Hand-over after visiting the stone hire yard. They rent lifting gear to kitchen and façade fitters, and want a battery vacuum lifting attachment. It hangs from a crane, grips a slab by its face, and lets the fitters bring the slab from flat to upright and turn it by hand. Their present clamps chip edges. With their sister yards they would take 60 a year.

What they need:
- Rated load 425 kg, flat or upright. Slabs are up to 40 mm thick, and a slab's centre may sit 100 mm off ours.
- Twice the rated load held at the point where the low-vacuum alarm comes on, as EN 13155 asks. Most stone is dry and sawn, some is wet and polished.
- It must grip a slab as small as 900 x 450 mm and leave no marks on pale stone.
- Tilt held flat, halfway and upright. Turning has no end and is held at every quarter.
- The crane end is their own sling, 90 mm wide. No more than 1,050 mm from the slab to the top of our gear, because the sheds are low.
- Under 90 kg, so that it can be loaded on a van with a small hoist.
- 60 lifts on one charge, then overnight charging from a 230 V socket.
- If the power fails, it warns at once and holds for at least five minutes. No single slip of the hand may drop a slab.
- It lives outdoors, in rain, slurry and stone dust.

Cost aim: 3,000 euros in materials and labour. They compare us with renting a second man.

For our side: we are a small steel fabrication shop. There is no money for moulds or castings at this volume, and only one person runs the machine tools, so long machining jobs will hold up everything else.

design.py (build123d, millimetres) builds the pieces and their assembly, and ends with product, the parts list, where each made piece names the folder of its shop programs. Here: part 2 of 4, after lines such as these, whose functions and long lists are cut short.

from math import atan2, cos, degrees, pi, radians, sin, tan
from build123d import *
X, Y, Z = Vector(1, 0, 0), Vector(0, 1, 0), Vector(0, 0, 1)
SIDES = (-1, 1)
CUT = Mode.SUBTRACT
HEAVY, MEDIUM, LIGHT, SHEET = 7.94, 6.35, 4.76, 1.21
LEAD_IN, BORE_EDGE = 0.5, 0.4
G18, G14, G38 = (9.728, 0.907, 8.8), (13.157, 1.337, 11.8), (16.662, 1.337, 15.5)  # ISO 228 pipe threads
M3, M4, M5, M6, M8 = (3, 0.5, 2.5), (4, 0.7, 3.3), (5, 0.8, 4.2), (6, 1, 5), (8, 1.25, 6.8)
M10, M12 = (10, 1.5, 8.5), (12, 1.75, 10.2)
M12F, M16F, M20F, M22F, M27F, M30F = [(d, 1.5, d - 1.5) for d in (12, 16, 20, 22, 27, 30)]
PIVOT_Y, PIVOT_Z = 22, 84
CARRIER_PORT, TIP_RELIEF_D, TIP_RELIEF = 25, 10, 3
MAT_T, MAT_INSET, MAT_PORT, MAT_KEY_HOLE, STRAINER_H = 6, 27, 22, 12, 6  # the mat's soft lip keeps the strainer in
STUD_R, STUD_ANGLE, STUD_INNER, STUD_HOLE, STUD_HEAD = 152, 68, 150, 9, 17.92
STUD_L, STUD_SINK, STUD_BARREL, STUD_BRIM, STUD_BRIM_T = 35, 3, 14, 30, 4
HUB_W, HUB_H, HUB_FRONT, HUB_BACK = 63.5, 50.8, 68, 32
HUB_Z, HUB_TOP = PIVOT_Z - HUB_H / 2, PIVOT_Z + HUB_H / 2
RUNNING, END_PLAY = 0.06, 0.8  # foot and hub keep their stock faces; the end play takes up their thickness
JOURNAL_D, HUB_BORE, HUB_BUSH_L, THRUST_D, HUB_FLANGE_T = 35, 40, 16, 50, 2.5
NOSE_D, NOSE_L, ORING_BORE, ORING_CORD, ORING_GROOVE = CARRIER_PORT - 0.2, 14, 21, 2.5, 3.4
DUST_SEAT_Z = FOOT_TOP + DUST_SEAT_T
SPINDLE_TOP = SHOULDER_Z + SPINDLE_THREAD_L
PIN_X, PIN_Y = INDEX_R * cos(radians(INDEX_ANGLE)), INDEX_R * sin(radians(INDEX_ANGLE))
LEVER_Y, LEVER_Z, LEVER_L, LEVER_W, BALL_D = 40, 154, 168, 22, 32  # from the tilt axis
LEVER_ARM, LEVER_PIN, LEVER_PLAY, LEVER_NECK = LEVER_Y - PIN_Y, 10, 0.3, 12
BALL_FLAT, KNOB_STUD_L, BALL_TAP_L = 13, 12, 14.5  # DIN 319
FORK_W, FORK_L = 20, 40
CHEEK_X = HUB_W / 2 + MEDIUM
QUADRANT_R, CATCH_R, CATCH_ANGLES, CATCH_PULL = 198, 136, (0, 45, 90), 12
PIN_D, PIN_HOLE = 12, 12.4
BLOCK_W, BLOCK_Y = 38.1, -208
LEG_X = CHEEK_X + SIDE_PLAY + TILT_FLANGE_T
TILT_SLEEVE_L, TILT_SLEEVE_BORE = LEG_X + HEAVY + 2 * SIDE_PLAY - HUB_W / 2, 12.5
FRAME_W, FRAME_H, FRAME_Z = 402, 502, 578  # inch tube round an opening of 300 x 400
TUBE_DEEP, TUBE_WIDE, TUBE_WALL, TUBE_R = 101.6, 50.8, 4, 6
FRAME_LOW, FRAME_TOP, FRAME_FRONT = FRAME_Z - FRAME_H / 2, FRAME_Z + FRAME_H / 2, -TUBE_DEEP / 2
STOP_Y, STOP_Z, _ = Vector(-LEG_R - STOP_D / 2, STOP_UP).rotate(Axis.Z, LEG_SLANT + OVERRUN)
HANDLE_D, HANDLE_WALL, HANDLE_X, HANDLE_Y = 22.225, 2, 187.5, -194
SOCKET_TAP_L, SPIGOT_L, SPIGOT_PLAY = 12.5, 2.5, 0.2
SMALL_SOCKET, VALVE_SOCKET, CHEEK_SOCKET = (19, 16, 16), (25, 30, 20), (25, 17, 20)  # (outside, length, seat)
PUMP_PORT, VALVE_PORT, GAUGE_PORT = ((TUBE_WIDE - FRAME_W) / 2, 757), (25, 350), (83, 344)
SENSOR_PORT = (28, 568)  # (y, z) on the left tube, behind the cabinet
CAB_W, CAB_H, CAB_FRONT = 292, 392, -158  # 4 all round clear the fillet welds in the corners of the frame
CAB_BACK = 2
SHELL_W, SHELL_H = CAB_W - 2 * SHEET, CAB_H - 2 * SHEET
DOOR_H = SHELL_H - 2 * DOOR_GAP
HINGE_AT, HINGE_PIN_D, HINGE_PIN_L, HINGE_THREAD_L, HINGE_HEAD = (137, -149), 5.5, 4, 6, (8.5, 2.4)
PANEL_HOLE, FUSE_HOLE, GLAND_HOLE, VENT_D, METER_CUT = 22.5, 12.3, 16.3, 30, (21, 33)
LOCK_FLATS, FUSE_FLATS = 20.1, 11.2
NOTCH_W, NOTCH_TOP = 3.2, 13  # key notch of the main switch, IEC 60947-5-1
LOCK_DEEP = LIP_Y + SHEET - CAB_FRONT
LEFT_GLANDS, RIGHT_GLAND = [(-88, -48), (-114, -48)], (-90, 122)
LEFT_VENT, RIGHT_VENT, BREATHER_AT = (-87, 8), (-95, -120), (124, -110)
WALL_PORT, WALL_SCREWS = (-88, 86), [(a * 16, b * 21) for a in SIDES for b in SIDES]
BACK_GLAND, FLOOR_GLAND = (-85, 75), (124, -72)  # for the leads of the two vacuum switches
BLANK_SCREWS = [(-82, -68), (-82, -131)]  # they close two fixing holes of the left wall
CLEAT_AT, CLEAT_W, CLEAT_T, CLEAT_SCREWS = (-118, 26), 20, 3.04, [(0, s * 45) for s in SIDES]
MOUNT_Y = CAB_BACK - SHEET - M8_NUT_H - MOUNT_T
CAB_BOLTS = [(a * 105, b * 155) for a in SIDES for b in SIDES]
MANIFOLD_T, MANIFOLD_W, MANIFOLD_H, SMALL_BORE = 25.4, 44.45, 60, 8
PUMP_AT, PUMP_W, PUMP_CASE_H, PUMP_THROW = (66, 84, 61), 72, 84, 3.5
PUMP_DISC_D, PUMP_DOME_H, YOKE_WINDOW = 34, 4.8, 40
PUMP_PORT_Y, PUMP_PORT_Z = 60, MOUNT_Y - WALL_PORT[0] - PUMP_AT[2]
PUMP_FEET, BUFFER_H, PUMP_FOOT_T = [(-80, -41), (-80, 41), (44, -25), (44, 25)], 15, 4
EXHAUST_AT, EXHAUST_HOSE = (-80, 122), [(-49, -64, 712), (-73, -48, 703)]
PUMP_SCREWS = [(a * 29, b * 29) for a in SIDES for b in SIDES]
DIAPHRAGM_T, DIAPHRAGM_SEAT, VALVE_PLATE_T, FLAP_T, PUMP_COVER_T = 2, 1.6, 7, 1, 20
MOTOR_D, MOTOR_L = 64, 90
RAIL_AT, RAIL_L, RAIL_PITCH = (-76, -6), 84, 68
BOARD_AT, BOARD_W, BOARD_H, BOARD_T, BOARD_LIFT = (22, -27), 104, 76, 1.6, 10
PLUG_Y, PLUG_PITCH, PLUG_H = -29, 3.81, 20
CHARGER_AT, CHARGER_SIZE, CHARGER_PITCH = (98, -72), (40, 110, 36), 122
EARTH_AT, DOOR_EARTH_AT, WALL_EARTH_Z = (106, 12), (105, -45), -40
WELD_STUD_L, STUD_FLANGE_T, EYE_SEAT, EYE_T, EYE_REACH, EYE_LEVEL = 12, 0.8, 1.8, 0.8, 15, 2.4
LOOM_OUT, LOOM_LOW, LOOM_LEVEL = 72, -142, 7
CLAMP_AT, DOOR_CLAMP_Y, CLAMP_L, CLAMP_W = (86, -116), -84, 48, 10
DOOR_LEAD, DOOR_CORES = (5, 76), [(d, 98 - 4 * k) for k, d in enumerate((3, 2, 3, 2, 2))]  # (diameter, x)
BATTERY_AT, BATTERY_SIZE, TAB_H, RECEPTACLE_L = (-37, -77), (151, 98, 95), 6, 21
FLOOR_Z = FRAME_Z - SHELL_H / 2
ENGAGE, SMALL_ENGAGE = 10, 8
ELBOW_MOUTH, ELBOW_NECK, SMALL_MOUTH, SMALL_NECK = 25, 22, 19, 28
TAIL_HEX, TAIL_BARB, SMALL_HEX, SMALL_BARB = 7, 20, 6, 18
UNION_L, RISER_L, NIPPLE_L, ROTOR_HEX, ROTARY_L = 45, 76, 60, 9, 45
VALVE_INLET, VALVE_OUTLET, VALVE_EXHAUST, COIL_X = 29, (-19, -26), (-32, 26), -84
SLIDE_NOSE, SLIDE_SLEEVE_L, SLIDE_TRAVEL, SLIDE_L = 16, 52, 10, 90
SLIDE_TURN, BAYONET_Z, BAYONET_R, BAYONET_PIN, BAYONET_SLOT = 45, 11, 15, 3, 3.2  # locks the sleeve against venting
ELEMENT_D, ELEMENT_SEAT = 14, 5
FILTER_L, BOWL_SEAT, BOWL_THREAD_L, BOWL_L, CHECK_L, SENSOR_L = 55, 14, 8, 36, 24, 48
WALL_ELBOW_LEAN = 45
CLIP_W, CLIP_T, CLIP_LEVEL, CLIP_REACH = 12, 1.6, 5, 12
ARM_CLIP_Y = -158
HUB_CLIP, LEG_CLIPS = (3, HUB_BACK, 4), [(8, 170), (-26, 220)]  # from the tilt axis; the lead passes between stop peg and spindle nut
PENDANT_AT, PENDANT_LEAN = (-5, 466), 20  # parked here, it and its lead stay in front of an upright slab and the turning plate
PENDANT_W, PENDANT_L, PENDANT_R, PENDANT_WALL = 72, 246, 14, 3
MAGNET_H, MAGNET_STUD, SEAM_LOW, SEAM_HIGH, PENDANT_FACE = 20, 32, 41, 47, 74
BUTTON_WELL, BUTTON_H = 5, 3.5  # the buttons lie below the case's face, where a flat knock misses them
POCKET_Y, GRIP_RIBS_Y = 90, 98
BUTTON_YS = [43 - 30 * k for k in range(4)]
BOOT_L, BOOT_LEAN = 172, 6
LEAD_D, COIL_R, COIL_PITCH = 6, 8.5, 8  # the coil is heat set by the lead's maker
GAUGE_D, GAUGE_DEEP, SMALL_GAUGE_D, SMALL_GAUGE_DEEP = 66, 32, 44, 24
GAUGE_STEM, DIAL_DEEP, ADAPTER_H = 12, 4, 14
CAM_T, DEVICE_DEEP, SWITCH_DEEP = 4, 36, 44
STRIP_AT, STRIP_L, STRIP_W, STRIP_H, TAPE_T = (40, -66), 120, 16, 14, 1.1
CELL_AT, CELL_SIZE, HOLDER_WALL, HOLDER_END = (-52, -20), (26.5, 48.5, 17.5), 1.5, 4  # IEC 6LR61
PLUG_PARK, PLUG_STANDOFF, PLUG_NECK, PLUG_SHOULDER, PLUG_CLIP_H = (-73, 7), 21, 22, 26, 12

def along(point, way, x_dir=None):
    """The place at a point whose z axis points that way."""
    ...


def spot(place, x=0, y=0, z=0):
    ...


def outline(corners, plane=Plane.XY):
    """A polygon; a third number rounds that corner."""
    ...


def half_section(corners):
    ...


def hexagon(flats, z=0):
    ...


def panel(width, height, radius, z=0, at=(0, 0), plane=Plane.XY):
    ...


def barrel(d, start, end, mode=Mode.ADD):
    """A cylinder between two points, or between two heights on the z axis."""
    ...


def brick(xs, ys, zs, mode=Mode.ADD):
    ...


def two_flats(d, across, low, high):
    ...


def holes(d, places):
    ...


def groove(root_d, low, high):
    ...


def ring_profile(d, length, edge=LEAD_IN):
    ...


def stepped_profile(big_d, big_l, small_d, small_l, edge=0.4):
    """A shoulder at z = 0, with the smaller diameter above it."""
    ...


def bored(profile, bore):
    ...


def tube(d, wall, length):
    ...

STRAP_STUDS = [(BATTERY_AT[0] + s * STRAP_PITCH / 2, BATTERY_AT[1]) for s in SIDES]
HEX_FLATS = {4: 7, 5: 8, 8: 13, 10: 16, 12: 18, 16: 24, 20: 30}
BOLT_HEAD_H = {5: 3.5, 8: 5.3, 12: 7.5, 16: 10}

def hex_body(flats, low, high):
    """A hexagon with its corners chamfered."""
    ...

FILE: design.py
def shank(d, length):
    revolve(half_section([(0, 0), (d / 2, 0), (d / 2, -length, min(0.12 * d, 0.6)), (0, -length)]), Axis.Z)


def hex_bolt(d, length):
    with BuildPart() as bolt:
        add(hex_body(HEX_FLATS[d], 0, BOLT_HEAD_H[d]))
        shank(d, length)
    return bolt.part


def nut(d, height, collar=0, flats=None):
    flats = flats or HEX_FLATS[d]
    with BuildPart() as piece:
        add(hex_body(flats, 0, height))
        if collar:
            top = height + collar
            revolve(half_section([(0, height), (0.47 * flats, height), (0.47 * flats, top, 0.07 * flats), (0, top)]), Axis.Z)
        holes(d, [(0, 0)])
    return piece.part


def washer(bore, outside, thickness):
    return tube(outside, (outside - bore) / 2, thickness)


def cap_screw(d, length, head_d, key):
    with BuildPart() as screw:
        revolve(half_section([(0, 0), (head_d / 2, 0), (head_d / 2, d, d / 10), (0, d)]), Axis.Z)
        shank(d, length)
        extrude(hexagon(key, d), -0.55 * d, mode=CUT)
    return screw.part


def pan_screw(d, length):
    head_d, head_h = {3: (5.6, 2.4), 4: (8, 3.1), 5: (9.5, 3.7)}[d]
    with BuildPart() as screw:
        barrel(head_d, 0, head_h)
        fillet(screw.edges().sort_by(Axis.Z)[-1], head_h / 2)
        shank(d, length)
        with Locations(Pos(0, 0, head_h), Pos(0, 0, head_h) * Rot(0, 0, 90)):
            Box(d, d / 5, head_h, mode=CUT)
    return screw.part


def make_rim_stud():
    with BuildPart() as screw:
        shank(M8[0], STUD_L)
        revolve(half_section([(0, 0), (STUD_HEAD / 2, 0), (0, -STUD_HEAD / 2)]), Axis.Z)
        extrude(hexagon(5), -3.5, mode=CUT)
    return screw.part


def threaded_rod(thread, length):
    with BuildPart() as rod:
        shank(thread[0], length)
    return rod.part


def make_weld_stud():  # ISO 13918 PT
    with BuildPart() as stud:
        revolve(half_section(ring_profile(M5[0], WELD_STUD_L)), Axis.Z)
        barrel(M5[0] + 1.5, 0, STUD_FLANGE_T)
    return stud.part


def make_hinge_screw():  # DIN 923; its shoulder seats at z = 0
    head_d, top = HINGE_HEAD[0], HINGE_PIN_L + HINGE_HEAD[1]
    with BuildPart() as screw:
        shank(M4[0], HINGE_THREAD_L)
        barrel(HINGE_PIN_D, 0, HINGE_PIN_L)
        revolve(half_section([(0, HINGE_PIN_L), (head_d / 2, HINGE_PIN_L), (head_d / 2, top, LEAD_IN), (0, top)]), Axis.Z)
        brick((-head_d, head_d), (-0.6, 0.6), (top - 1.2, top), CUT)
    return screw.part


def make_strainer():
    with BuildPart() as strainer:
        revolve(half_section(ring_profile(CARRIER_PORT + 0.08, STRAINER_H)), Axis.Z)
        barrel(CARRIER_PORT - 4, 1, STRAINER_H, CUT)
        holes(5, [(0, 0)])
        with PolarLocations(7, 6):
            Hole(2.5)
    return strainer.part


def make_spindle_o_ring():
    with BuildPart() as ring:
        Torus((ORING_BORE + ORING_CORD) / 2, ORING_CORD / 2)
    return ring.part


def make_dust_ring():
    r, top = THRUST_D / 2, HUB_Z - DUST_SEAT_Z + 0.2
    with BuildPart() as ring:
        lip = [(r - 0.7, 0), (r + 4.5, 0), (r + 4.5, 3.5), (r + 1.5, 3.5), (r + 1.5, 4.3), (r + 5.5, top), (r + 4, top), (r, 5.5), (r - 0.7, 3.5)]
        revolve(half_section(lip), Axis.Z)
    return ring.part


# ---------------------------------------------------------------- bought: catches

def make_fork_head():
    with BuildPart() as fork:
        extrude(panel(FORK_W, 42, 5, at=(0, -9), plane=Plane.YZ), FORK_W / 2, both=True)
        barrel(18, -FORK_L, -28)
        brick((-5, 5), (-FORK_W, FORK_W), (-20, 20), CUT)
        barrel(M10[0], -FORK_L, 0, CUT)
        barrel(LEVER_PIN, X * -FORK_W, X * FORK_W, CUT)
    return fork.part


def make_fork_pin():
    with BuildPart() as pin:
        revolve(half_section(stepped_profile(14, 2, LEVER_PIN - 0.04, FORK_W + 2.8)), Axis.Z)
        groove(8, FORK_W + 0.1, FORK_W + 1.15)
    return pin.part


def make_fork_clip():
    with BuildPart() as clip:
        add(washer(8, 16, 1))
        brick((0, 8), (-3.2, 3.2), (0, 1), CUT)
    return clip.part


def make_ball_knob():
    with BuildPart() as knob:
        with Locations((0, 0, -BALL_FLAT)):
            Sphere(BALL_D / 2)
        split(bisect_by=Plane.XY, keep=Keep.BOTTOM)
        barrel(M8[0], -BALL_TAP_L, 0, CUT)
    return knob.part


PLUNGER_THREAD_L, PLUNGER_L, PLUNGER_SEAT, PLUNGER_ROOF = 33, 50, 16, 45


def make_plunger_body():
    with BuildPart() as body:
        barrel(M20F[0], 0, PLUNGER_THREAD_L)
        add(hex_body(22, PLUNGER_THREAD_L, PLUNGER_L))
        barrel(PIN_D, 0, PLUNGER_ROOF, CUT)
        holes(7.1, [(0, 0)])
    return body.part


def make_plunger_pin():
    with BuildPart() as pin:
        r, tip = (PIN_D - RUNNING) / 2, 0.5 - CATCH_PULL
        stop = PLUNGER_ROOF - CATCH_PULL
        stem = [(4, PLUNGER_SEAT), (4, stop), (3.5, stop), (3.5, PLUNGER_L + 16), (0, PLUNGER_L + 16)]
        revolve(half_section([(0, tip), (r, tip, 0.8), (r, PLUNGER_SEAT), *stem]), Axis.Z)
    return pin.part


def make_plunger_knob():
    with BuildPart() as knob:
        revolve(outline([(0, 0), (10, 0), (9, 16, 8), (15.5, 22, 1), (15.5, 26, 2), (0, 27.5)], Plane.XZ), Axis.Z)
        barrel(7, 0, 16, CUT)
    return knob.part


# ---------------------------------------------------------------- bought: pipework

def elbow(thread, mouth, engage, bore, neck=None):
    """A female mouth toward +x; toward -z a male end that is screwed in as far as neck, or a second mouth."""
    d, bend = thread[0] + 6, thread[0] / 2 + 3.5
    with BuildPart() as piece:
        for size, extra, mode in ((d, 0, Mode.ADD), (bore, engage + 6, CUT)):
            with BuildLine(Plane.XZ) as path:
                FilletPolyline((mouth, 0), (0, 0), (0, (6 - neck if neck else -mouth) - extra), radius=bend)
            with BuildSketch(Plane.YZ.offset(mouth)):
                Circle(size / 2)
            sweep(path=path.wire(), mode=mode)
            if neck and mode == Mode.ADD:
                barrel(thread[0], -neck - engage, 6 - neck)
        for way in [X] if neck else [X, -Z]:
            barrel(d + 4, way * (mouth - 6), way * mouth)
            barrel(thread[0], way * (mouth - engage - 2), way * mouth, CUT)
    return piece.part


def make_street_elbow():
    return elbow(G38, ELBOW_MOUTH, ENGAGE, 11, ELBOW_NECK)


def make_elbow():
    return elbow(G38, ELBOW_MOUTH, ENGAGE, 11)


def make_small_elbow():
    return elbow(G14, SMALL_MOUTH, SMALL_ENGAGE, SMALL_BORE, SMALL_NECK)


TEE_MOUTHS = [(G38, X), (G38, -Z), (G14, -X)]


def make_riser_tee():  # its third mouth takes the alarm's vacuum switch
    with BuildPart() as tee:
        Sphere(G38[0] / 2 + 3.5)
        for thread, way in TEE_MOUTHS:
            barrel(thread[0] + 6, 0, way * ELBOW_MOUTH)
            barrel(thread[0] + 10, way * (ELBOW_MOUTH - 6), way * ELBOW_MOUTH)
        barrel(11, X * -ELBOW_MOUTH, X * ELBOW_MOUTH, CUT)
        barrel(10.5, -ELBOW_MOUTH, 0, CUT)
        for thread, way in TEE_MOUTHS:
            barrel(thread[0], way * (ELBOW_MOUTH - ENGAGE - 2), way * ELBOW_MOUTH, CUT)
    return tee.part


def make_pipe_union():
    with BuildPart() as union:
        barrel(G38[0], -ENGAGE, UNION_L + ENGAGE)
        for flats, low, high in ((22, 2, 14), (33, 14, 32), (24, 32, UNION_L - 2)):
            add(hex_body(flats, low, high))
        holes(11, [(0, 0)])
    return union.part


def hose_tail(thread, engage, flats, collar, barb_d, barb_l):
    with BuildPart() as tail:
        shank(thread[0], engage)
        add(hex_body(flats, 0, collar))
        revolve(half_section([(0, collar), (barb_d / 2, collar), (barb_d / 2, collar + barb_l, 0.5), (0, collar + barb_l)]), Axis.Z)
        holes(0.75 * barb_d, [(0, 0)])
    return tail.part


def hose_clip(d):
    with BuildPart() as clip:
        barrel(d + 1.6, 3, 10)
        brick((d / 2, d / 2 + 4), (-3, 3), (3, 10))
        holes(d, [(0, 0)])
    return clip.part


def hose(d, bore, start, end, barb, through):
    """A hose from one tail's collar to another's."""
    with BuildPart() as piece:
        with BuildLine() as path:
            first = Line(spot(start), spot(start, z=barb))
            last = Line(spot(end, z=barb), spot(end))
            Spline(first @ 1, *through, last @ 0, tangents=(first % 1, last % 0), tangent_scalars=(1, 1))
        with BuildSketch(Plane(start)):
            Circle(d / 2)
            Circle(bore / 2, mode=CUT)
        sweep(path=path.wire())
    return piece.part


def screw_plug(thread, flats):
    with BuildPart() as plug:
        shank(thread[0], SMALL_ENGAGE)
        add(hex_body(flats, 0, 5))
    return plug.part


def silencer(thread, flats):
    with BuildPart() as piece:
        add(screw_plug(thread, flats))
        revolve(outline([(0, 5), (flats / 2 - 1, 5), (flats / 2 - 1, 13, 4), (0, 13)], Plane.XZ), Axis.Z)
        barrel(thread[0] - 4, -SMALL_ENGAGE, 9, CUT)
    return piece.part


def make_exhaust_silencer():  # outside the back wall, so that damp air stays clear of the electrics
    with BuildPart() as piece:
        add(hex_body(14, 0, 10))
        revolve(outline([(0, 10), (6, 10), (6, 20, 4), (0, 20)], Plane.XZ), Axis.Z)
        barrel(G18[0], 0, SMALL_ENGAGE + 0.5, CUT)
        barrel(7, 0, 16, CUT)
    return piece.part


def make_rotary_stem():
    with BuildPart() as stem:
        shank(G38[0], ENGAGE)
        add(hex_body(22, 0, ROTOR_HEX - 0.2))
        barrel(15.94, ROTOR_HEX - 1, ROTOR_HEX + 26)
        barrel(21.8, ROTOR_HEX + 10.1, ROTOR_HEX + 15.9)
        holes(10, [(0, 0)])
    return stem.part


def make_rotary_housing():
    with BuildPart() as housing:
        add(bored(ring_profile(30, ROTARY_L, 2), 10))
        barrel(16, 0, 26.2, CUT)
        barrel(22, 10, 16, CUT)
        barrel(G38[0], ROTARY_L - ENGAGE - 2, ROTARY_L, CUT)
    return housing.part


def make_slide_valve_body():
    """The plate's side is at z = 0. The sleeve's chamber bridges the wall between two rows of ports."""
    far = SLIDE_NOSE + SLIDE_SLEEVE_L + SLIDE_TRAVEL
    with BuildPart() as body:
        barrel(G38[0], -ENGAGE, 3)
        add(hex_body(27, 3, SLIDE_NOSE))
        barrel(21.96, SLIDE_NOSE, far)
        add(hex_body(27, far, SLIDE_L))
        barrel(11, -ENGAGE, SLIDE_NOSE + 24, CUT)
        barrel(11, SLIDE_NOSE + 28, SLIDE_L, CUT)
        barrel(G38[0], SLIDE_L - ENGAGE - 1, SLIDE_L, CUT)
        for z in (SLIDE_NOSE + 20, SLIDE_NOSE + 32):
            barrel(7, (-12, 0, z), (12, 0, z), CUT)
        barrel(BAYONET_PIN, (0, 8, SLIDE_NOSE + BAYONET_Z), (0, BAYONET_R - 0.5, SLIDE_NOSE + BAYONET_Z))
    return body.part


def make_slide_valve_sleeve():
    """It slides only after it has been turned: until then the body's pin stands in the cross leg of an L-shaped slot."""
    across, low, high = (-BAYONET_SLOT / 2, BAYONET_SLOT / 2), BAYONET_Z - BAYONET_SLOT / 2, BAYONET_Z + BAYONET_SLOT / 2
    with BuildPart() as sleeve:
        revolve(half_section(ring_profile(40, SLIDE_SLEEVE_L, 2)), Axis.Z)
        holes(22, [(0, 0)])
        barrel(32, 15.5, 36.5, CUT)
        barrel(24, 0, 13, CUT)  # vents the plate when the sleeve is slid back
        brick(across, (0, BAYONET_R), (low, high), CUT)
        revolve(outline([(0, low), (BAYONET_R, low), (BAYONET_R, high), (0, high)], Plane.YZ), -Axis.Z, SLIDE_TURN, mode=CUT)
        with Locations(Rot(0, 0, -SLIDE_TURN)):
            brick(across, (0, BAYONET_R), (0, high), CUT)
        groove(38.5, 9, 19)
        for z in range(24, 48, 5):
            groove(38.5, z, z + 1.5)
    return sleeve.part


def make_solenoid_valve():
    """A magnet holds its poppet in either position."""
    ports = [(G38, 0, VALVE_INLET), (G38, *VALVE_OUTLET), (G14, *VALVE_EXHAUST)]
    with BuildPart() as valve:
        barrel(38, X * -42, X * 8)
        extrude(panel(42, 42, 5, 7, plane=Plane.YZ), 4)
        extrude(panel(46, 42, 5, -42, plane=Plane.YZ), -56)
        barrel(26, X * -98, X * -96.5, CUT)
        brick((COIL_X - 14, COIL_X + 14), (-32, -22), (-17, 15))
        for side in SIDES:
            brick((-42, 7), (0, side * 21), (-1.5, 1.5))
            for y in (-12, -4, 4, 12):
                brick((-94, -46), (y - 1.2, y + 1.2), (side * 19.5, side * 21), CUT)
        for thread, x, z in ports:
            extrude(Pos(x, 0) * hexagon(22), z)
        for thread, x, z in ports:
            barrel(thread[0], (x, 0, z), (x, 0, z - 12 * z / abs(z)), CUT)
        for thread, x, z in ports[:2]:
            barrel(11, (x, 0, 0), (x, 0, z), CUT)
        barrel(14, X * (VALVE_OUTLET[0] - 7), X * 6.5, CUT)
    return valve.part


def make_valve_coil():
    with BuildPart() as coil:
        extrude(panel(30, 32, 3), 28)
        for z in range(4, 24, 5):
            brick((-15, -14.2), (-16, 16), (z, z + 1.5), CUT)
        barrel(M3[0], 20, 28, CUT)
    return coil.part


def make_valve_plug():  # EN 175301-803 form A
    with BuildPart() as plug:
        extrude(panel(28, 28, 3), 25)
        barrel(20, (13, 0, 13), (29, 0, 13))
        barrel(17, (29, 0, 13), (36, 0, 13))
        holes(3.2, [(0, 0)])
    return plug.part


def gauge_case(d, depth, thread):
    """Rear connection: the thread's shoulder lies at z = 0, the case starts behind a square of 14."""
    top = GAUGE_STEM + depth
    with BuildPart() as case:
        shank(thread[0], SMALL_ENGAGE)
        extrude(panel(14, 14, 1), GAUGE_STEM)
        cup = [(0, GAUGE_STEM), (d / 2 - 2, GAUGE_STEM, 2), (d / 2 - 2, top - 7), (d / 2, top - 7), (d / 2, top, 1.5),
               (d / 2 - 3, top), (d / 2 - 3, top - DIAL_DEEP), (0, top - DIAL_DEEP)]
        revolve(half_section(cup), Axis.Z)
    return case.part


def gauge_dial(d):
    with BuildPart() as dial:
        barrel(d - 6, 0, 1)
        with Locations((0, 0, 1)), PolarLocations(0.37 * d, 11, -45, 270, endpoint=True):
            Box(0.07 * d, 0.8, 0.8, mode=CUT)
    return dial.part


def gauge_needle(d):
    with BuildPart() as needle:
        extrude(outline([(-0.12 * d, -1.5), (0.34 * d, -0.4), (0.34 * d, 0.4), (-0.12 * d, 1.5)]), 0.8)
        barrel(0.1 * d, 0, 1.2)
    return needle.part


def gauge_window(d):
    with BuildPart() as window:
        barrel(d - 6, 0, 1)
    return window.part


def make_gauge_adapter():
    with BuildPart() as adapter:
        shank(G14[0], SMALL_ENGAGE)
        add(hex_body(17, 0, ADAPTER_H))
        holes(6, [(0, 0)])
        barrel(G18[0], ADAPTER_H - SMALL_ENGAGE - 2, ADAPTER_H, CUT)
    return adapter.part


def make_filter_head():
    middle, neck = Z * (FILTER_L / 2), X * (BOWL_SEAT + BOWL_THREAD_L)
    with BuildPart() as head:
        shank(G14[0], SMALL_ENGAGE)
        extrude(panel(22, 22, 5), FILTER_L)
        barrel(36, middle - X * 12, middle + X * BOWL_SEAT)
        barrel(M30F[0], middle, middle + neck)
        barrel(SMALL_BORE, -SMALL_ENGAGE, middle - Z * 7.5, CUT)
        barrel(5.5, middle - Z * 10.5, middle - Z * 10.5 + neck, CUT)
        barrel(9, middle - X * 5, middle + neck, CUT)
        barrel(ELEMENT_D, middle + neck - X * ELEMENT_SEAT, middle + neck, CUT)
        barrel(SMALL_BORE, middle, FILTER_L, CUT)
        barrel(G14[0], FILTER_L - SMALL_ENGAGE - 2, FILTER_L, CUT)
    return head.part


def make_filter_bowl():
    with BuildPart() as bowl:
        revolve(half_section(ring_profile(36, BOWL_L, 1)), Axis.Z)
        barrel(28, 0, BOWL_L - 3, CUT)
        barrel(M30F[0], 0, BOWL_THREAD_L + 2.5, CUT)
    return bowl.part


def make_filter_element():
    with BuildPart() as element:
        barrel(ELEMENT_D + 0.06, BOWL_THREAD_L - ELEMENT_SEAT, BOWL_L - 3)
        holes(9, [(0, 0)])
        brick((-8, 8), (-3, 3), (BOWL_THREAD_L + 3, BOWL_L - 6), CUT)
    return element.part


def make_check_valve():  # its cartridge lies inside the reserve's boss, so that a torn hose or cracked bowl loses no vacuum
    with BuildPart() as valve:
        add(hose_tail(G14, SMALL_ENGAGE, 17, SMALL_HEX, SMALL_BORE, SMALL_BARB))
        barrel(11.4, -CHECK_L, -SMALL_ENGAGE)
        holes(0.75 * SMALL_BORE, [(0, 0)])
    return valve.part


def make_vacuum_switch():
    with BuildPart() as switch:
        add(screw_plug(G14, 19))
        barrel(24, 5, 30)
        extrude(panel(24, 18, 2, 30), SENSOR_L - 30)
        barrel(4, -SMALL_ENGAGE, 8, CUT)
    return switch.part


# ---------------------------------------------------------------- bought: twin-head diaphragm pump

GALLERIES = [(30.5, s * 18) for s in SIDES]


def make_pump_crankcase():
    """The shaft lies along x, the heads along y."""
    sole = BUFFER_H - PUMP_AT[2]
    with BuildPart() as case:
        extrude(panel(PUMP_W, PUMP_W, 7, plane=Plane.XZ), PUMP_CASE_H / 2, both=True)
        foot = [(-88, -49, 6), (-66, -49, 6), (-50, -33, 6), (52, -33, 6), (52, 33, 6), (-50, 33, 6), (-66, 49, 6), (-88, 49, 6)]
        extrude(outline(foot, Plane.XY.offset(sole)), PUMP_FOOT_T)
        holes(4.5, PUMP_FEET)
        brick((-28, 28), (-30, 30), (sole, -PUMP_W / 2))
        barrel(58, Y * -PUMP_CASE_H, Y * PUMP_CASE_H, CUT)
        barrel(30, X * -PUMP_W, X * 0, CUT)
        for x, z in GALLERIES:
            barrel(5, (x, -PUMP_CASE_H, z), (x, PUMP_CASE_H, z), CUT)
        for side in SIDES:
            face = side * PUMP_CASE_H / 2
            barrel(64, Y * face, Y * (face - side * DIAPHRAGM_SEAT), CUT)
            for x, z in PUMP_SCREWS:
                barrel(M4[0], (x, face, z), (x, face - side * 10, z), CUT)
    return case.part


def make_pump_motor():
    with BuildPart() as motor:
        revolve(half_section(ring_profile(MOTOR_D, MOTOR_L, 2)), Axis.Z)
        barrel(30, -4, 0)
        for z in (10, MOTOR_L - 18):
            groove(MOTOR_D - 1, z, z + 1)
        barrel(41, 12, MOTOR_L - 16, CUT)
        barrel(10.04, -4, MOTOR_L - 3.8, CUT)
    return motor.part


def make_pump_rotor():
    with BuildPart() as rotor:
        barrel(10, -PUMP_W / 2 - 7, MOTOR_L - 4)
        barrel(40, 12.2, MOTOR_L - 30)
        barrel(20, MOTOR_L - 30, MOTOR_L - 16.2)
        barrel(31.9, (PUMP_THROW, 0, -PUMP_W / 2 - 5), (PUMP_THROW, 0, -PUMP_W / 2 + 5))
    return rotor.part


def make_pump_rod():
    with BuildPart() as rod:
        extrude(panel(42, 48, 8, plane=Plane.YZ), 5, both=True)
        for side in SIDES:
            face = PUMP_CASE_H / 2
            for d, low, high in ((10, 20, face - 5), (PUMP_DISC_D, face - 5, face - DIAPHRAGM_SEAT), (6, face - 5, face),
                                 (PUMP_DISC_D, face, face + 1)):
                barrel(d, Y * side * low, Y * side * high)
        extrude(panel(32, YOKE_WINDOW, 3, plane=Plane.YZ), 5, both=True, mode=CUT)
    return rod.part


def pump_layer(thickness):
    extrude(panel(PUMP_W, PUMP_W, 7), thickness)
    holes(4.4, PUMP_SCREWS)


def make_pump_valve_plate():
    with BuildPart() as plate:
        pump_layer(VALVE_PLATE_T)
        revolve(half_section([(0, 0), (29, 0), (18, PUMP_DOME_H), (0, PUMP_DOME_H)]), Axis.Z, mode=CUT)
        holes(7, [(0, -10), (0, 10)])
        holes(5, GALLERIES)
    return plate.part


def make_pump_flap_sheet():
    with BuildPart() as sheet:
        pump_layer(FLAP_T)
        holes(5, GALLERIES)
        holes(13, [(0, -10), (0, 10)])
        for y in (-10, 10):
            barrel(9, (0, y, 0), (0, y, FLAP_T))
            brick((-8, 0), (y - 2, y + 2), (0, FLAP_T))
    return sheet.part


PUMP_PORT_H = PUMP_PORT_Y - PUMP_CASE_H / 2 - VALVE_PLATE_T - FLAP_T


def make_pump_head():
    with BuildPart() as head:
        pump_layer(PUMP_COVER_T)
        for side in SIDES:
            brick((-24, 33), (side * 3, side * 22), (0, 15), CUT)
            mouth = Vector(-PUMP_W / 2, side * PUMP_PORT_Z, PUMP_PORT_H)
            barrel(G18[0], mouth, mouth + X * 14, CUT)
    return head.part


def make_rubber_buffer():  # 40 Shore A: on four of them the pump rides at about 16 Hz in shear and 31 Hz along their axes
    with BuildPart() as buffer:
        barrel(15, 0, BUFFER_H)
        shank(M4[0], 6)
        barrel(M4[0], BUFFER_H - 6, BUFFER_H, CUT)
    return buffer.part


# ---------------------------------------------------------------- bought: electrics in the cabinet

RAIL_W, RAIL_H = 35, 7.5  # EN 60715
BATTERY_TABS = [(-66, s * 34) for s in SIDES]


def make_battery():
    length, width, height = BATTERY_SIZE
    with BuildPart() as battery:
        extrude(panel(length - 0.4, width - 0.4, 3), height - 12)
        extrude(panel(length, width, 3, height - 12), 12)
        for x, y in BATTERY_TABS:
            brick((x - 3.2, x + 3.2), (y - 0.4, y + 0.4), (height, height + TAB_H))
    return battery.part


def make_battery_receptacle():  # DIN 46245, for a tab 6.3 x 0.8
    with BuildPart() as receptacle:
        extrude(panel(9, 4.5, 1), RECEPTACLE_L / 2)
        barrel(6, RECEPTACLE_L / 2, RECEPTACLE_L)
        brick((-3.2, 3.2), (-0.37, 0.37), (0, TAB_H + 1), CUT)
    return receptacle.part


def make_backup_cell():
    width, length, height = CELL_SIZE
    with BuildPart() as cell:
        extrude(panel(width, height, 1, at=(0, height / 2), plane=Plane.XZ), length / 2, both=True)
    return cell.part


def make_cell_holder():
    width, length, height = CELL_SIZE
    top = HOLDER_WALL + height
    with BuildPart() as holder:
        extrude(panel(width + 2 * HOLDER_WALL, length + 2 * HOLDER_END, 1), top)
        brick((-width, width), (-length / 2, length / 2), (HOLDER_WALL, top), CUT)
        for side in SIDES:
            arm = [(0, 0), (HOLDER_WALL, 0), (HOLDER_WALL, top + 2), (0.5, top + 2), (-0.7, top), (0, top - 0.3)]
            extrude(outline([(side * (width / 2 + x), z) for x, z in arm], Plane.XZ), 6, both=True)
    return holder.part


def make_charger():
    width, length, height = CHARGER_SIZE
    with BuildPart() as charger:
        extrude(panel(width, length, 4), height)
        fillet(charger.edges().group_by(Axis.Z)[-1], 2)
        extrude(panel(20, CHARGER_PITCH + 12, 4), 3)
        holes(4.5, [(0, s * CHARGER_PITCH / 2) for s in SIDES])
    return charger.part


def make_din_rail():
    half = [(13.5, 0), (13.5, RAIL_H - 1), (RAIL_W / 2, RAIL_H - 1), (RAIL_W / 2, RAIL_H), (12.5, RAIL_H), (12.5, 1)]
    with BuildPart() as rail:
        extrude(outline(half + [(-y, z) for y, z in reversed(half)], Plane.YZ), RAIL_L / 2, both=True)
        holes(4.5, [(s * RAIL_PITCH / 2, 0) for s in SIDES])
    return rail.part


def rail_device(width, length, shoulder, nose, height, toggle=0):
    """A module that clips over the rail, with a terminal screw in each shoulder."""
    edge = RAIL_W / 2
    half = [(edge, RAIL_H), (edge, RAIL_H - 1), (edge - 0.5, RAIL_H - 1), (edge + 0.5, 3), (length / 2, 3),
            (length / 2, shoulder), (nose / 2, shoulder), (nose / 2, height)]
    with BuildPart() as device:
        extrude(outline(half + [(-y, z) for y, z in reversed(half)], Plane.YZ), width / 2, both=True)
        for y in (s * (length + nose) / 4 for s in SIDES):
            barrel(min(width - 2, 7), (0, y, shoulder - 4), (0, y, shoulder), CUT)
        if toggle:
            brick((-6, 6), (0, 6), (height, height + toggle))
    return device.part

def make_board_spacer():
    with BuildPart() as spacer:
        extrude(hexagon(5.5), BOARD_LIFT)
        shank(M3[0], 6)
        barrel(M3[0], BOARD_LIFT - 7, BOARD_LIFT, CUT)
    return spacer.part


def board_plug(poles):
    with BuildPart() as plug:
        extrude(panel(poles * PLUG_PITCH + 1.4, 7.2, 0.5), 9)
        extrude(panel(poles * PLUG_PITCH + 0.8, 11, 1, 9, (0, -1)), PLUG_H - 9)
    return plug.part


def make_earth_lug():
    with BuildPart() as lug:
        barrel(10, 0, EYE_T)
        brick((0, 12), (-2, 2), (0, EYE_T))
        barrel(4, (7, 0, EYE_LEVEL), (EYE_REACH, 0, EYE_LEVEL))
        holes(5.3, [(0, 0)])
    return lug.part


def make_wire_clamp():
    with BuildPart() as clamp:
        extrude(panel(CLAMP_L, CLAMP_W, 2), LOOM_LEVEL + 5)
        for d, x in (DOOR_LEAD, *DOOR_CORES, (2, DOOR_EARTH_AT[0])):
            barrel(d, (x - CLAMP_AT[0], -CLAMP_W, LOOM_LEVEL), (x - CLAMP_AT[0], CLAMP_W, LOOM_LEVEL), CUT)
    return clamp.part


def make_door_terminal_strip():
    with BuildPart() as strip:
        extrude(panel(STRIP_L, STRIP_W, 2), STRIP_H)
        with Locations((0, 0, STRIP_H)), GridLocations(STRIP_L / 12, 0, 12, 1):
            Hole(2, 3)
    return strip.part


def make_foam_tape():  # gives in shear as the nylon strip swells and shrinks on the steel door
    with BuildPart() as tape:
        extrude(panel(STRIP_L, STRIP_W, 2), TAPE_T)
    return tape.part


# ---------------------------------------------------------------- bought: on the door and the walls

def make_lock_housing():
    with BuildPart() as housing:
        revolve(half_section([(0, -18), (11, -18), (11, 0), (16, 0), (16, 5, 2.5), (0, 5)]), Axis.Z)
        two_flats(M22F[0], LOCK_FLATS - SPIGOT_PLAY, -18, 0)
        holes(11, [(0, 0)])
        barrel(15, -2, 5, CUT)
    return housing.part


def make_lock_insert():  # 3 mm double bit
    with BuildPart() as insert:
        barrel(14.8, -2, 4.5)
        barrel(11.5, 0, 4.5, CUT)
        barrel(3, 0, 4.5)
        brick((-1, 1), (-4, 4), (0, 3.5))
        barrel(10.94, -18.1, -2)
        barrel(14, -LOCK_DEEP, -18.1)
        brick((-4, 4), (-4, 4), (-LOCK_DEEP - CAM_T + 0.2, -LOCK_DEEP))
        barrel(M5[0], -LOCK_DEEP - CAM_T, -LOCK_DEEP + 7, CUT)
    return insert.part


def make_lock_tongue():
    with BuildPart() as tongue:
        extrude(panel(41, 18, 6, at=(-11.5, 0)), CAM_T)
        brick((-4, 4), (-4, 4), (0, CAM_T), CUT)
        for side in SIDES:  # ramps draw the door onto its gasket
            ramp = [(side * 2.5, CAM_T), (side * 9, 0.5), (side * 9, CAM_T)]
            extrude(outline(ramp, Plane.YZ.offset(-12)), -21, mode=CUT)
    return tongue.part


def make_lamp():
    with BuildPart() as lamp:
        revolve(outline([(0, 0), (14.5, 0), (14.5, 5), (13.8, 5), (13.8, 12, 4), (0, 13)], Plane.XZ), Axis.Z)
        barrel(M22F[0], -14, 0)
        barrel(20, -DEVICE_DEEP, -14)
    return lamp.part


def make_sounder():
    with BuildPart() as sounder:
        revolve(half_section([(0, 0), (15, 0), (15, 7, 2), (10, 7), (9, 4), (3.5, 4), (3.5, 6), (0, 6)]), Axis.Z)
        barrel(M22F[0], -14, 0)
        barrel(20, -DEVICE_DEEP, -14)
        with Locations((0, 0, 4)), PolarLocations(6.5, 10):
            Cylinder(1.2, 6, mode=CUT)
    return sounder.part


def make_fuse_holder():
    with BuildPart() as holder:
        revolve(half_section([(0, -DEVICE_DEEP), (5, -DEVICE_DEEP), (5, -10), (6, -10), (6, 0), (8, 0), (8, 3), (7, 3),
                              (7, 12, 1), (0, 12)]), Axis.Z)
        two_flats(M12F[0], FUSE_FLATS - SPIGOT_PLAY, -10, 0)
        brick((-0.6, 0.6), (-5, 5), (10.5, 12), CUT)
    return holder.part


def make_battery_meter():
    width, height = METER_CUT
    with BuildPart() as meter:
        extrude(panel(width + 3, height + 3, 1), 3)
        extrude(panel(width - 0.2, height - 0.2, 1), -DEVICE_DEEP)
        for side in SIDES:
            barb = [(side * (height / 2 - 0.2), -SHEET), (side * (height / 2 + 0.5), -SHEET), (side * (height / 2 - 0.2), -7)]
            extrude(outline(barb, Plane.YZ), 4, both=True)
        with Locations((4, 0, 3)), GridLocations(0, 10, 1, 3):
            Box(5, 5, 1.5, mode=CUT)
        brick((-8, -2), (-12.5, 12.5), (2.3, 3), CUT)
    return meter.part


def make_switch_bezel():
    with BuildPart() as bezel:
        extrude(panel(48, 48, 3), 7)
        extrude(panel(44, 44, 2, 6), 1, mode=CUT)
        barrel(M22F[0], -10, 0)
        key = (NOTCH_W - SPIGOT_PLAY) / 2
        brick((-key, key), (0, NOTCH_TOP - SPIGOT_PLAY), (-1, 0))
        holes(6.06, [(0, 0)])
    return bezel.part


def make_switch_dial():
    with BuildPart() as dial:
        extrude(panel(44, 44, 2), 1)
        holes(8, [(0, 0)])
        with Locations((0, 0, 1)), PolarLocations(17, 3, 45, 90, endpoint=True):
            Box(4, 1, 0.8, mode=CUT)
    return dial.part


def make_switch_knob():
    with BuildPart() as knob:
        revolve(half_section([(0, -12), (5, -12), (5, -10.1), (3, -10.1), (3, 7.1), (12, 7.1), (11, 15, 1), (0, 15)]), Axis.Z)
        extrude(outline([(-3, 12, 2), (-4.5, -22, 3), (4.5, -22, 3), (3, 12, 2)], Plane.XY.offset(8)), 19)
    return knob.part


def make_switch_body():
    with BuildPart() as body:
        extrude(panel(43, 43, 6), SWITCH_DEEP)
        barrel(M22F[0], 0, 12, CUT)
    return body.part


def make_cable_gland():
    with BuildPart() as gland:
        barrel(M16F[0], -8, 0)
        extrude(hexagon(19), 3.5)
        revolve(outline([(0, 3.5), (7.6, 3.5), (7.6, 5.5), (10.6, 5.5), (10.6, 25, 5), (0, 25)], Plane.XZ), Axis.Z)
        holes(LEAD_D + 0.5, [(0, 0)])
    return gland.part


def make_breather():
    with BuildPart() as breather:
        barrel(M16F[0], -8, 0)
        revolve(outline([(0, 0), (11, 0), (11, 11, 4), (0, 11)], Plane.XZ), Axis.Z)
        holes(3, [(0, 0)])
    return breather.part


def make_vent_hood():
    """Open downward; airs the battery."""
    r = VENT_D / 2
    with BuildPart() as hood:
        extrude(outline([(-32, 0), (-32, 15), (24, 15, 14), (36, 0)], Plane.YZ), 24, both=True)
        extrude(outline([(-24, 0), (24, 0), (24, 8), (17, 15), (-17, 15), (-24, 8)], Plane.XZ), 40, both=True, mode=Mode.INTERSECT)
        extrude(outline([(-22, 2), (22, 2), (22, 7), (16, 13), (-16, 13), (-22, 7)], Plane.XZ.offset(-19)), 51, mode=CUT)
        revolve(half_section([(0, 0), (r - 0.1, 0), (r - 0.1, -SHEET), (r + 0.4, -SHEET), (r - 0.4, -4), (0, -4)]), Axis.Z)
        barrel(VENT_D - 3, -4, 2, CUT)
    return hood.part


def make_mains_plug():  # CEE 7/7
    with BuildPart() as plug:
        revolve(half_section([(0, 0), (18, 0, 1), (18, 18), (PLUG_NECK / 2, PLUG_SHOULDER), (PLUG_NECK / 2, 42), (5, 46), (5, 58), (0, 58)]), Axis.Z)
        for side in SIDES:
            barrel(4.8, (0, side * 9.5, 0), (0, side * 9.5, -19))
    return plug.part


def make_plug_clip():  # grips the plug's neck, and the plug's shoulder rests on it
    wall, bore = 1.4, PLUG_NECK - 0.6
    with BuildPart() as clip:
        barrel(bore + 2 * wall, 0, PLUG_CLIP_H)
        for side in SIDES:
            brick((-PLUG_STANDOFF, 0), (side * 5, side * (5 + wall)), (0, PLUG_CLIP_H))
        brick((-PLUG_STANDOFF, wall - PLUG_STANDOFF), (-13, 13), (0, 2 * PLUG_CLIP_H))
        barrel(bore, 0, PLUG_CLIP_H, CUT)
        brick((0, 14), (-10, 10), (0, PLUG_CLIP_H), CUT)
    return clip.part


def make_lead_clip():
    """DIN 3016. Its screw stands on the z axis, and the lead runs along y."""
    start, end = [(CLIP_REACH, side * CLIP_W / 2, CLIP_LEVEL) for side in SIDES]
    with BuildPart() as clip:
        barrel(CLIP_W, 0, CLIP_T)
        brick((0, CLIP_REACH), (-CLIP_W / 2, CLIP_W / 2), (0, CLIP_T))
        barrel(2 * CLIP_LEVEL - 0.2, start, end)
        barrel(LEAD_D, start, end, CUT)
        holes(5.3, [(0, 0)])
    return clip.part


ELBOW_R = G38[0] / 2 + 3
TIE_REACH = ELBOW_R + LEAD_D / 2


def make_valve_tie():
    """Round the elbow on the z axis and the lead that rises across it."""
    with BuildPart() as tie:
        for wall, mode in ((1.2, Mode.ADD), (0, CUT)):
            r = ELBOW_R + wall
            half = [(r, 0), (r - 1, -r - LEAD_D, 3 + wall)]
            barrel(2 * r, -1.8, 1.8, mode)
            extrude(outline(half + [(-x, *rest) for x, *rest in reversed(half)]), 1.8, both=True, mode=mode)
        brick((-2.5, 2.5), (-ELBOW_R - LEAD_D - 4.5, -ELBOW_R - LEAD_D - 0.5), (-2.4, 2.4))
    return tie.part


def make_cable_tie():
    with BuildPart() as tie:
        with BuildSketch():
            SlotCenterToCenter(LEAD_D, LEAD_D + 2.4, 90)
            with Locations((-LEAD_D / 2 - 2.5, 0)):
                Rectangle(4, 5)
            SlotCenterToCenter(LEAD_D, LEAD_D, 90, mode=CUT)
        extrude(amount=2.4, both=True)
    return tie.part


# ---------------------------------------------------------------- bought: pendant; z = 0 is the face of its magnet

def pendant_layer(inset, z):
    return panel(PENDANT_W - 2 * inset, PENDANT_L - 2 * inset, PENDANT_R - inset, z)


def make_pendant_back():
    with BuildPart() as shell:
        extrude(pendant_layer(0, MAGNET_H), SEAM_LOW - MAGNET_H)
        fillet(shell.edges().group_by(Axis.Z)[0], 6)
        extrude(pendant_layer(PENDANT_WALL, SEAM_LOW), MAGNET_H + PENDANT_WALL - SEAM_LOW, mode=CUT)
        for x, y in ((a * PENDANT_W / 2, b * POCKET_Y) for a in SIDES for b in SIDES):  # pockets of the case's screws
            extrude(panel(12, 13, 2, MAGNET_H + PENDANT_WALL, (0.8 * x, y)), SEAM_LOW - MAGNET_H - PENDANT_WALL)
            extrude(panel(20, 8, 3.5, MAGNET_H, (x, y)), 9, mode=CUT)
        barrel(15, MAGNET_H, MAGNET_STUD + 3.5)
        barrel(M6[0], MAGNET_H, MAGNET_STUD + 2, CUT)
    return shell.part


def make_pendant_band():
    with BuildPart() as band:
        extrude(pendant_layer(0, SEAM_LOW), SEAM_HIGH - SEAM_LOW)
        extrude(pendant_layer(PENDANT_WALL, SEAM_LOW), SEAM_HIGH - SEAM_LOW, mode=CUT)
    return band.part


def make_pendant_front():
    with BuildPart() as shell:
        extrude(pendant_layer(0, SEAM_HIGH), PENDANT_FACE - SEAM_HIGH)
        fillet(shell.edges().group_by(Axis.Z)[-1], 10)
        extrude(pendant_layer(PENDANT_WALL, SEAM_HIGH), PENDANT_FACE - SEAM_HIGH - BUTTON_WELL - PENDANT_WALL, mode=CUT)
        with BuildSketch(Plane.XY.offset(PENDANT_FACE)), Locations((0, sum(BUTTON_YS) / 4)):
            SlotCenterToCenter(BUTTON_YS[0] - BUTTON_YS[-1], 33, 90)
        extrude(amount=-BUTTON_WELL, mode=CUT)
        with Locations((0, GRIP_RIBS_Y, PENDANT_FACE)), GridLocations(0, 5, 1, 5):
            Box(42, 2, 1.6, mode=CUT)
        holes(22, [(0, y) for y in BUTTON_YS])
    return shell.part


def make_button_collar():
    with BuildPart() as collar:
        barrel(28, 0, BUTTON_WELL)
        barrel(22, -PENDANT_WALL, 0)
        extrude(panel(36, 26, 2, -PENDANT_WALL), -30)  # contact block
        barrel(22, 1, BUTTON_WELL, CUT)
    return collar.part


def make_button():
    with BuildPart() as button:
        barrel(22, 1, BUTTON_H)
        fillet(button.edges().sort_by(Axis.Z)[-1], 1.5)
    return button.part


def make_blanking_cap():
    with BuildPart() as cap:
        barrel(28, 0, BUTTON_H)
        barrel(22, -8, 0)
    return cap.part


def make_pendant_magnet():
    with BuildPart() as magnet:
        revolve(half_section([(0, 0), (33, 0), (33, MAGNET_H - 2, 2), (8, MAGNET_H - 2), (8, MAGNET_H), (0, MAGNET_H)]), Axis.Z)
        barrel(M6[0], MAGNET_H, MAGNET_STUD)
    return magnet.part


BOOT_COLLAR = 22
BOOT_BEND = Pos(0, 0, BOOT_COLLAR - 4) * Rot(0, BOOT_LEAN, 0)


def make_pendant_boot():
    top = BOOT_L - BOOT_COLLAR + 4
    steps = [(0, 0), (18, 0), (15, 92), (16.5, 93), (16.5, 96), (14, 97), (13, 110), (14.5, 111), (14.5, 113), (12, 114),
             (11, 126), (12.5, 127), (12.5, 129), (10, 130), (9, 141), (10.5, 142), (10.5, 144), (8.5, 145), (8, top),
             (LEAD_D / 2, top), (LEAD_D / 2, top - 20), (0, top - 20)]
    with BuildPart() as boot:
        revolve(BOOT_BEND * half_section(steps), Axis(BOOT_BEND))
        revolve(half_section([(0, 0), (21, 0), (21, BOOT_COLLAR, 1.5), (0, BOOT_COLLAR)]), Axis.Z)
        extrude(panel(54, 12, 3, 5), 14)
        extrude(panel(30, 20, 9, at=(-28, 12), plane=Plane.YZ), 3, both=True)
        barrel(9, (-4, -33, 12), (4, -33, 12), CUT)
        for side in SIDES:
            brick((side * 22, side * 27), (-1.5, 1.5), (5, 19), CUT)
    return boot.part


# ---------------------------------------------------------------- places

def front(x, y, z):
    return along((x, y, z), -Y, X)


def beside(x, y=0, z=0, way=1):
    """Facing along x, measured from the tilt axis."""
    return along((x, PIVOT_Y + y, PIVOT_Z + z), X * way, Y)


def on_wall(side, at):
    return along((side * SHELL_W / 2, at[0], FRAME_Z + at[1]), X * side, Y * side)


def out(distance):
    return Pos(0, 0, distance)


OVER = Rot(180, 0, 0)
PLATE, TILT, PIN = Pos(0, PIVOT_Y, 0), Pos(0, PIVOT_Y, PIVOT_Z), Pos(PIN_X, PIVOT_Y + PIN_Y, PIVOT_Z)
LEG_OUT, LUG_OUT = LEG_X + HEAVY, TUBE_DEEP / 2 + HEAVY
TILT_PINS = [beside(s * (HUB_W / 2 + TILT_SLEEVE_L), way=s) for s in SIDES]
PLUNGER, STOP = beside(-LEG_X, 0, CATCH_R, -1), beside(-CHEEK_X, STOP_Y, STOP_Z, -1)
POST, FORK_PIN = beside(-HUB_W / 2, LEVER_Y, LEVER_Z), beside(PIN_X + FORK_W / 2, PIN_Y, LEVER_Z, -1)
KNOB = along(spot(TILT, PIN_X, LEVER_Y - LEVER_L + BALL_FLAT, LEVER_Z), Y, X)
DOOR, MOUNT = front(0, CAB_FRONT, FRAME_Z), front(0, MOUNT_Y, FRAME_Z)
KNUCKLES = [along((*HINGE_AT, FRAME_Z + s * (DOOR_H / 2 - SHEET)), Z * s) for s in SIDES]
BEARER_ZS = sorted({FRAME_Z + z for _, z in CAB_BOLTS})

BLOCK = TILT * Pos(0, BLOCK_Y, 0)
NIPPLE = along(spot(BLOCK, y=BLOCK_W / 2 - ENGAGE), Y)
LOW_ELBOW = along(spot(NIPPLE, z=NIPPLE_L - ENGAGE + ELBOW_MOUTH), -Z, -Y)
ROTARY = PLATE * out(SPINDLE_TOP + ROTOR_HEX)
RISER = ROTARY * out(ROTARY_L - ENGAGE)
TEE = along(spot(RISER, z=RISER_L - ENGAGE + ELBOW_MOUTH), Z, -Y)
CHEEK_BOSS = beside(-CHEEK_X, BLOCK_Y, 0, -1)
CHEEK_ELBOW = CHEEK_BOSS * out(CHEEK_SOCKET[1] + ELBOW_NECK)
SLIDE_VALVE = along(spot(CHEEK_ELBOW, ELBOW_MOUTH), Y, X)
VALVE_BOSS, PUMP_BOSS, GAUGE_BOSS = [front(x, FRAME_FRONT, z) for x, z in (VALVE_PORT, PUMP_PORT, GAUGE_PORT)]
DRAIN_BOSS, SENSOR_BOSS = along((0, 0, FRAME_LOW), -Z, X), along((TUBE_WIDE - FRAME_W / 2, *SENSOR_PORT), X, Z)
TANK_ELBOW = along(spot(VALVE_BOSS, z=VALVE_SOCKET[1] + ELBOW_NECK), -Y, -X)
UNION = along(spot(TANK_ELBOW, ELBOW_MOUTH), -X, Y)
VALVE_ELBOW = along(spot(UNION, z=UNION_L + ELBOW_MOUTH), Z, X)
VALVE = VALVE_ELBOW * out(-ELBOW_NECK - VALVE_INLET)
COIL = front(*spot(VALVE, COIL_X, -32, -1))
GAUGE, SMALL_GAUGE = GAUGE_BOSS * out(SMALL_SOCKET[1]), BLOCK * out(BLOCK_W / 2 + ADAPTER_H)
DIAL, SMALL_DIAL = GAUGE * out(GAUGE_STEM + GAUGE_DEEP - DIAL_DEEP), SMALL_GAUGE * out(GAUGE_STEM + SMALL_GAUGE_DEEP - DIAL_DEEP)
TAILS = [along(spot(TEE, ELBOW_MOUTH), -Y, X), along(spot(LOW_ELBOW, z=-ELBOW_MOUTH), Z, X), SLIDE_VALVE * out(SLIDE_L),
         along(spot(VALVE, VALVE_OUTLET[0], 0, VALVE_OUTLET[1]), -Z, -X)]

MANIFOLD = Pos(SHEET - SHELL_W / 2 + MANIFOLD_T / 2, WALL_PORT[0], FRAME_Z + WALL_PORT[1])
WALL_ELBOW = along(spot(MANIFOLD, -MANIFOLD_T / 2 - SMALL_NECK), -X, Z.rotate(Axis.X, WALL_ELBOW_LEAN))
FILTER_ELBOW = MANIFOLD * out(MANIFOLD_H / 2 + SMALL_NECK)
FILTER = along(spot(FILTER_ELBOW, SMALL_MOUTH), X, -Z)
BOWL = FILTER * along((BOWL_SEAT, 0, FILTER_L / 2), X, Z)
SENSORS = [SENSOR_BOSS * out(SMALL_SOCKET[1]), along(spot(TEE, -ELBOW_MOUTH), Y, X)]
CHECK_VALVE = PUMP_BOSS * out(SMALL_SOCKET[1]) * Rot(0, 0, 90)
SMALL_TAILS = [FILTER * out(FILTER_L), WALL_ELBOW * along(X * SMALL_MOUTH, X, Z)]
PUMP = MOUNT * Pos(PUMP_AT)
MOTOR = PUMP * along(X * (-PUMP_W / 2), -X, Z)
HEADS = [PUMP * along(Y * (s * PUMP_CASE_H / 2), Y * s, X) for s in SIDES]
*SPARE_PORTS, EXHAUST, INLET = [PUMP * along((-PUMP_W / 2, a * PUMP_PORT_Y, b * PUMP_PORT_Z), -X, Z) for a in SIDES for b in SIDES]
SUCTION_ENDS = [at * out(SMALL_HEX) for at in (SMALL_TAILS[0], INLET)]
OUTLET = front(EXHAUST_AT[0], CAB_BACK - SHEET, FRAME_Z + EXHAUST_AT[1]) * Rot(0, 0, 180)
EXHAUST_ENDS = [at * out(SMALL_HEX) for at in (EXHAUST, OUTLET)]
BOARD, BATTERY = MOUNT * Pos(*BOARD_AT, BOARD_LIFT), Pos(*BATTERY_AT, FLOOR_Z + SHEET)
GLANDS = [*[on_wall(-1, at) for at in LEFT_GLANDS], on_wall(1, RIGHT_GLAND),
          along((BACK_GLAND[0], CAB_BACK, FRAME_Z + BACK_GLAND[1]), Y, X), Pos(*FLOOR_GLAND, FLOOR_Z - SHEET) * OVER]
CLEAT, CELL_HOLDER = on_wall(1, CLEAT_AT), DOOR * Pos(*CELL_AT, -SHEET) * OVER
WALL_FIXINGS = [*[(on_wall(-1, at), 0) for at in BLANK_SCREWS], *[(CLEAT * Pos(at), CLEAT_T) for at in CLEAT_SCREWS]]
ALARM_CLIPS = [TILT * along(HUB_CLIP, Y, X), beside(LEG_X, *LEG_CLIPS[0], -1), beside(LEG_OUT, *LEG_CLIPS[1]) * Rot(0, 0, 90)]
ARM_CLIP = Pos(-HANDLE_X, ARM_CLIP_Y, FRAME_LOW + STUD_FLANGE_T) * Rot(0, 0, 90)
VALVE_TIE = VALVE_ELBOW * out(8 - ELBOW_NECK) * Rot(0, 0, -20)
BREATHER = Pos(*BREATHER_AT, FLOOR_Z - SHEET) * OVER
WALL_EARTH = on_wall(1, (MOUNT_Y - LOOM_OUT, WALL_EARTH_Z)) * out(-SHEET) * OVER
DOOR_EARTH = DOOR * Pos(*DOOR_EARTH_AT, -SHEET) * OVER * Rot(0, 0, 90)
EARTH_EYES = [at * out(k * EYE_T) * Rot(0, 0, 90 * k) for at in (MOUNT * Pos(EARTH_AT), WALL_EARTH * out(EYE_SEAT)) for k in (0, 1)]
EARTH_EYES += [DOOR_EARTH * out(EYE_SEAT)]
WELD_STUDS = [(Pos(*at, FLOOR_Z), 2 * SHEET) for at in STRAP_STUDS]  # each with what lies under its nut
WELD_STUDS += [(WALL_EARTH, EYE_SEAT + 2 * EYE_T), (DOOR_EARTH, EYE_SEAT + EYE_T), (ARM_CLIP * out(-STUD_FLANGE_T), STUD_FLANGE_T + CLIP_T)]
PLUG_CLIP = Pos(SHELL_W / 2 + PLUG_STANDOFF, PLUG_PARK[0], FRAME_Z + PLUG_PARK[1])
MAINS_PLUG = PLUG_CLIP * out(PLUG_CLIP_H + PLUG_SHOULDER) * OVER

PENDANT = along((-FRAME_W / 2, *PENDANT_AT), -X, (-Y).rotate(Axis.X, -PENDANT_LEAN))
BUTTONS = [PENDANT * Pos(0, y, PENDANT_FACE - BUTTON_WELL) for y in BUTTON_YS]
BOOT = PENDANT * along((0, PENDANT_L / 2, (SEAM_LOW + SEAM_HIGH) / 2), Y, X)
BOOT_TIP = BOOT * BOOT_BEND * out(BOOT_L - BOOT_COLLAR + 4)
TIES = [along(at, (0, lean, -1), X) for at, lean in (((-194, -98, 498), 0.25), ((-184, -82, 445), 0.1), ((-181, -103, 366), -1))]


# ---------------------------------------------------------------- words for the product's description

def made(name, material, finish, **more):
    return {name: {"folder": name.lower().replace(" ", "_"), "material": material, "finish": finish, **more}}


def bought(what, finish, material, grams, *threads, **more):
    return {"bought": what, "finish": finish, "material": material, "grams": grams, "threads": list(threads), **more}


def male(thread, start, end, outside=True):
    start, end = [Z * p if isinstance(p, (int, float)) else p for p in (start, end)]
    return {"male": outside, "d": thread[0], "pitch": thread[1], "from": start, "to": end}


def female(thread, start, end):
    return male(thread, start, end, False)


def copies(name, *numbers):
    return [f"{name}-{n}" for n in numbers]


def every(name, count):
    return copies(name, *range(1, count + 1))


def put(names, *moves):
    """A step of assembly; the moves lead from the place outward."""
    names = [n if n[0] == "@" or n.rpartition("-")[2].isdigit() else n + "-1" for n in ([names] if isinstance(names, str) else names)]
    if len(moves) == 1:
        return {"put": names, "from": moves[0].normalized(), "travel": moves[0].length}
    return {"put": names, "path": moves} if moves else {"put": names}


def group(name, *steps):
    return {"group": name, "steps": steps}


def copies_in(steps):
    return [n for step in steps for n in (copies_in(step["steps"]) if "group" in step else step["put"]) if n[0] != "@"]


def laid(d, corners, body="frame", place=Pos()):
    """Points of a cable that runs straight between corners and rounds each at over three diameters."""
    points = [spot(place, *c) for c in corners]
    ways = [(b - a).normalized() for a, b in zip(points, points[1:])]
    through = [[body, points[0], ways[0]]]
    for corner, before, after in zip(points[1:], ways, ways[1:]):
        reach = 3.2 * d * tan(radians(before.get_angle(after)) / 2)
        through += [[body, corner - before * reach, before], [body, corner + after * reach, after]]
    return through + [[body, points[-1], ways[-1]]]


def cable(d, colour, through):
    return {"d": d, "finish": colour + " rubber", "through": through}


def wire(d, colour, *corners):
    return cable(d, colour, laid(d, corners, "frame", MOUNT))
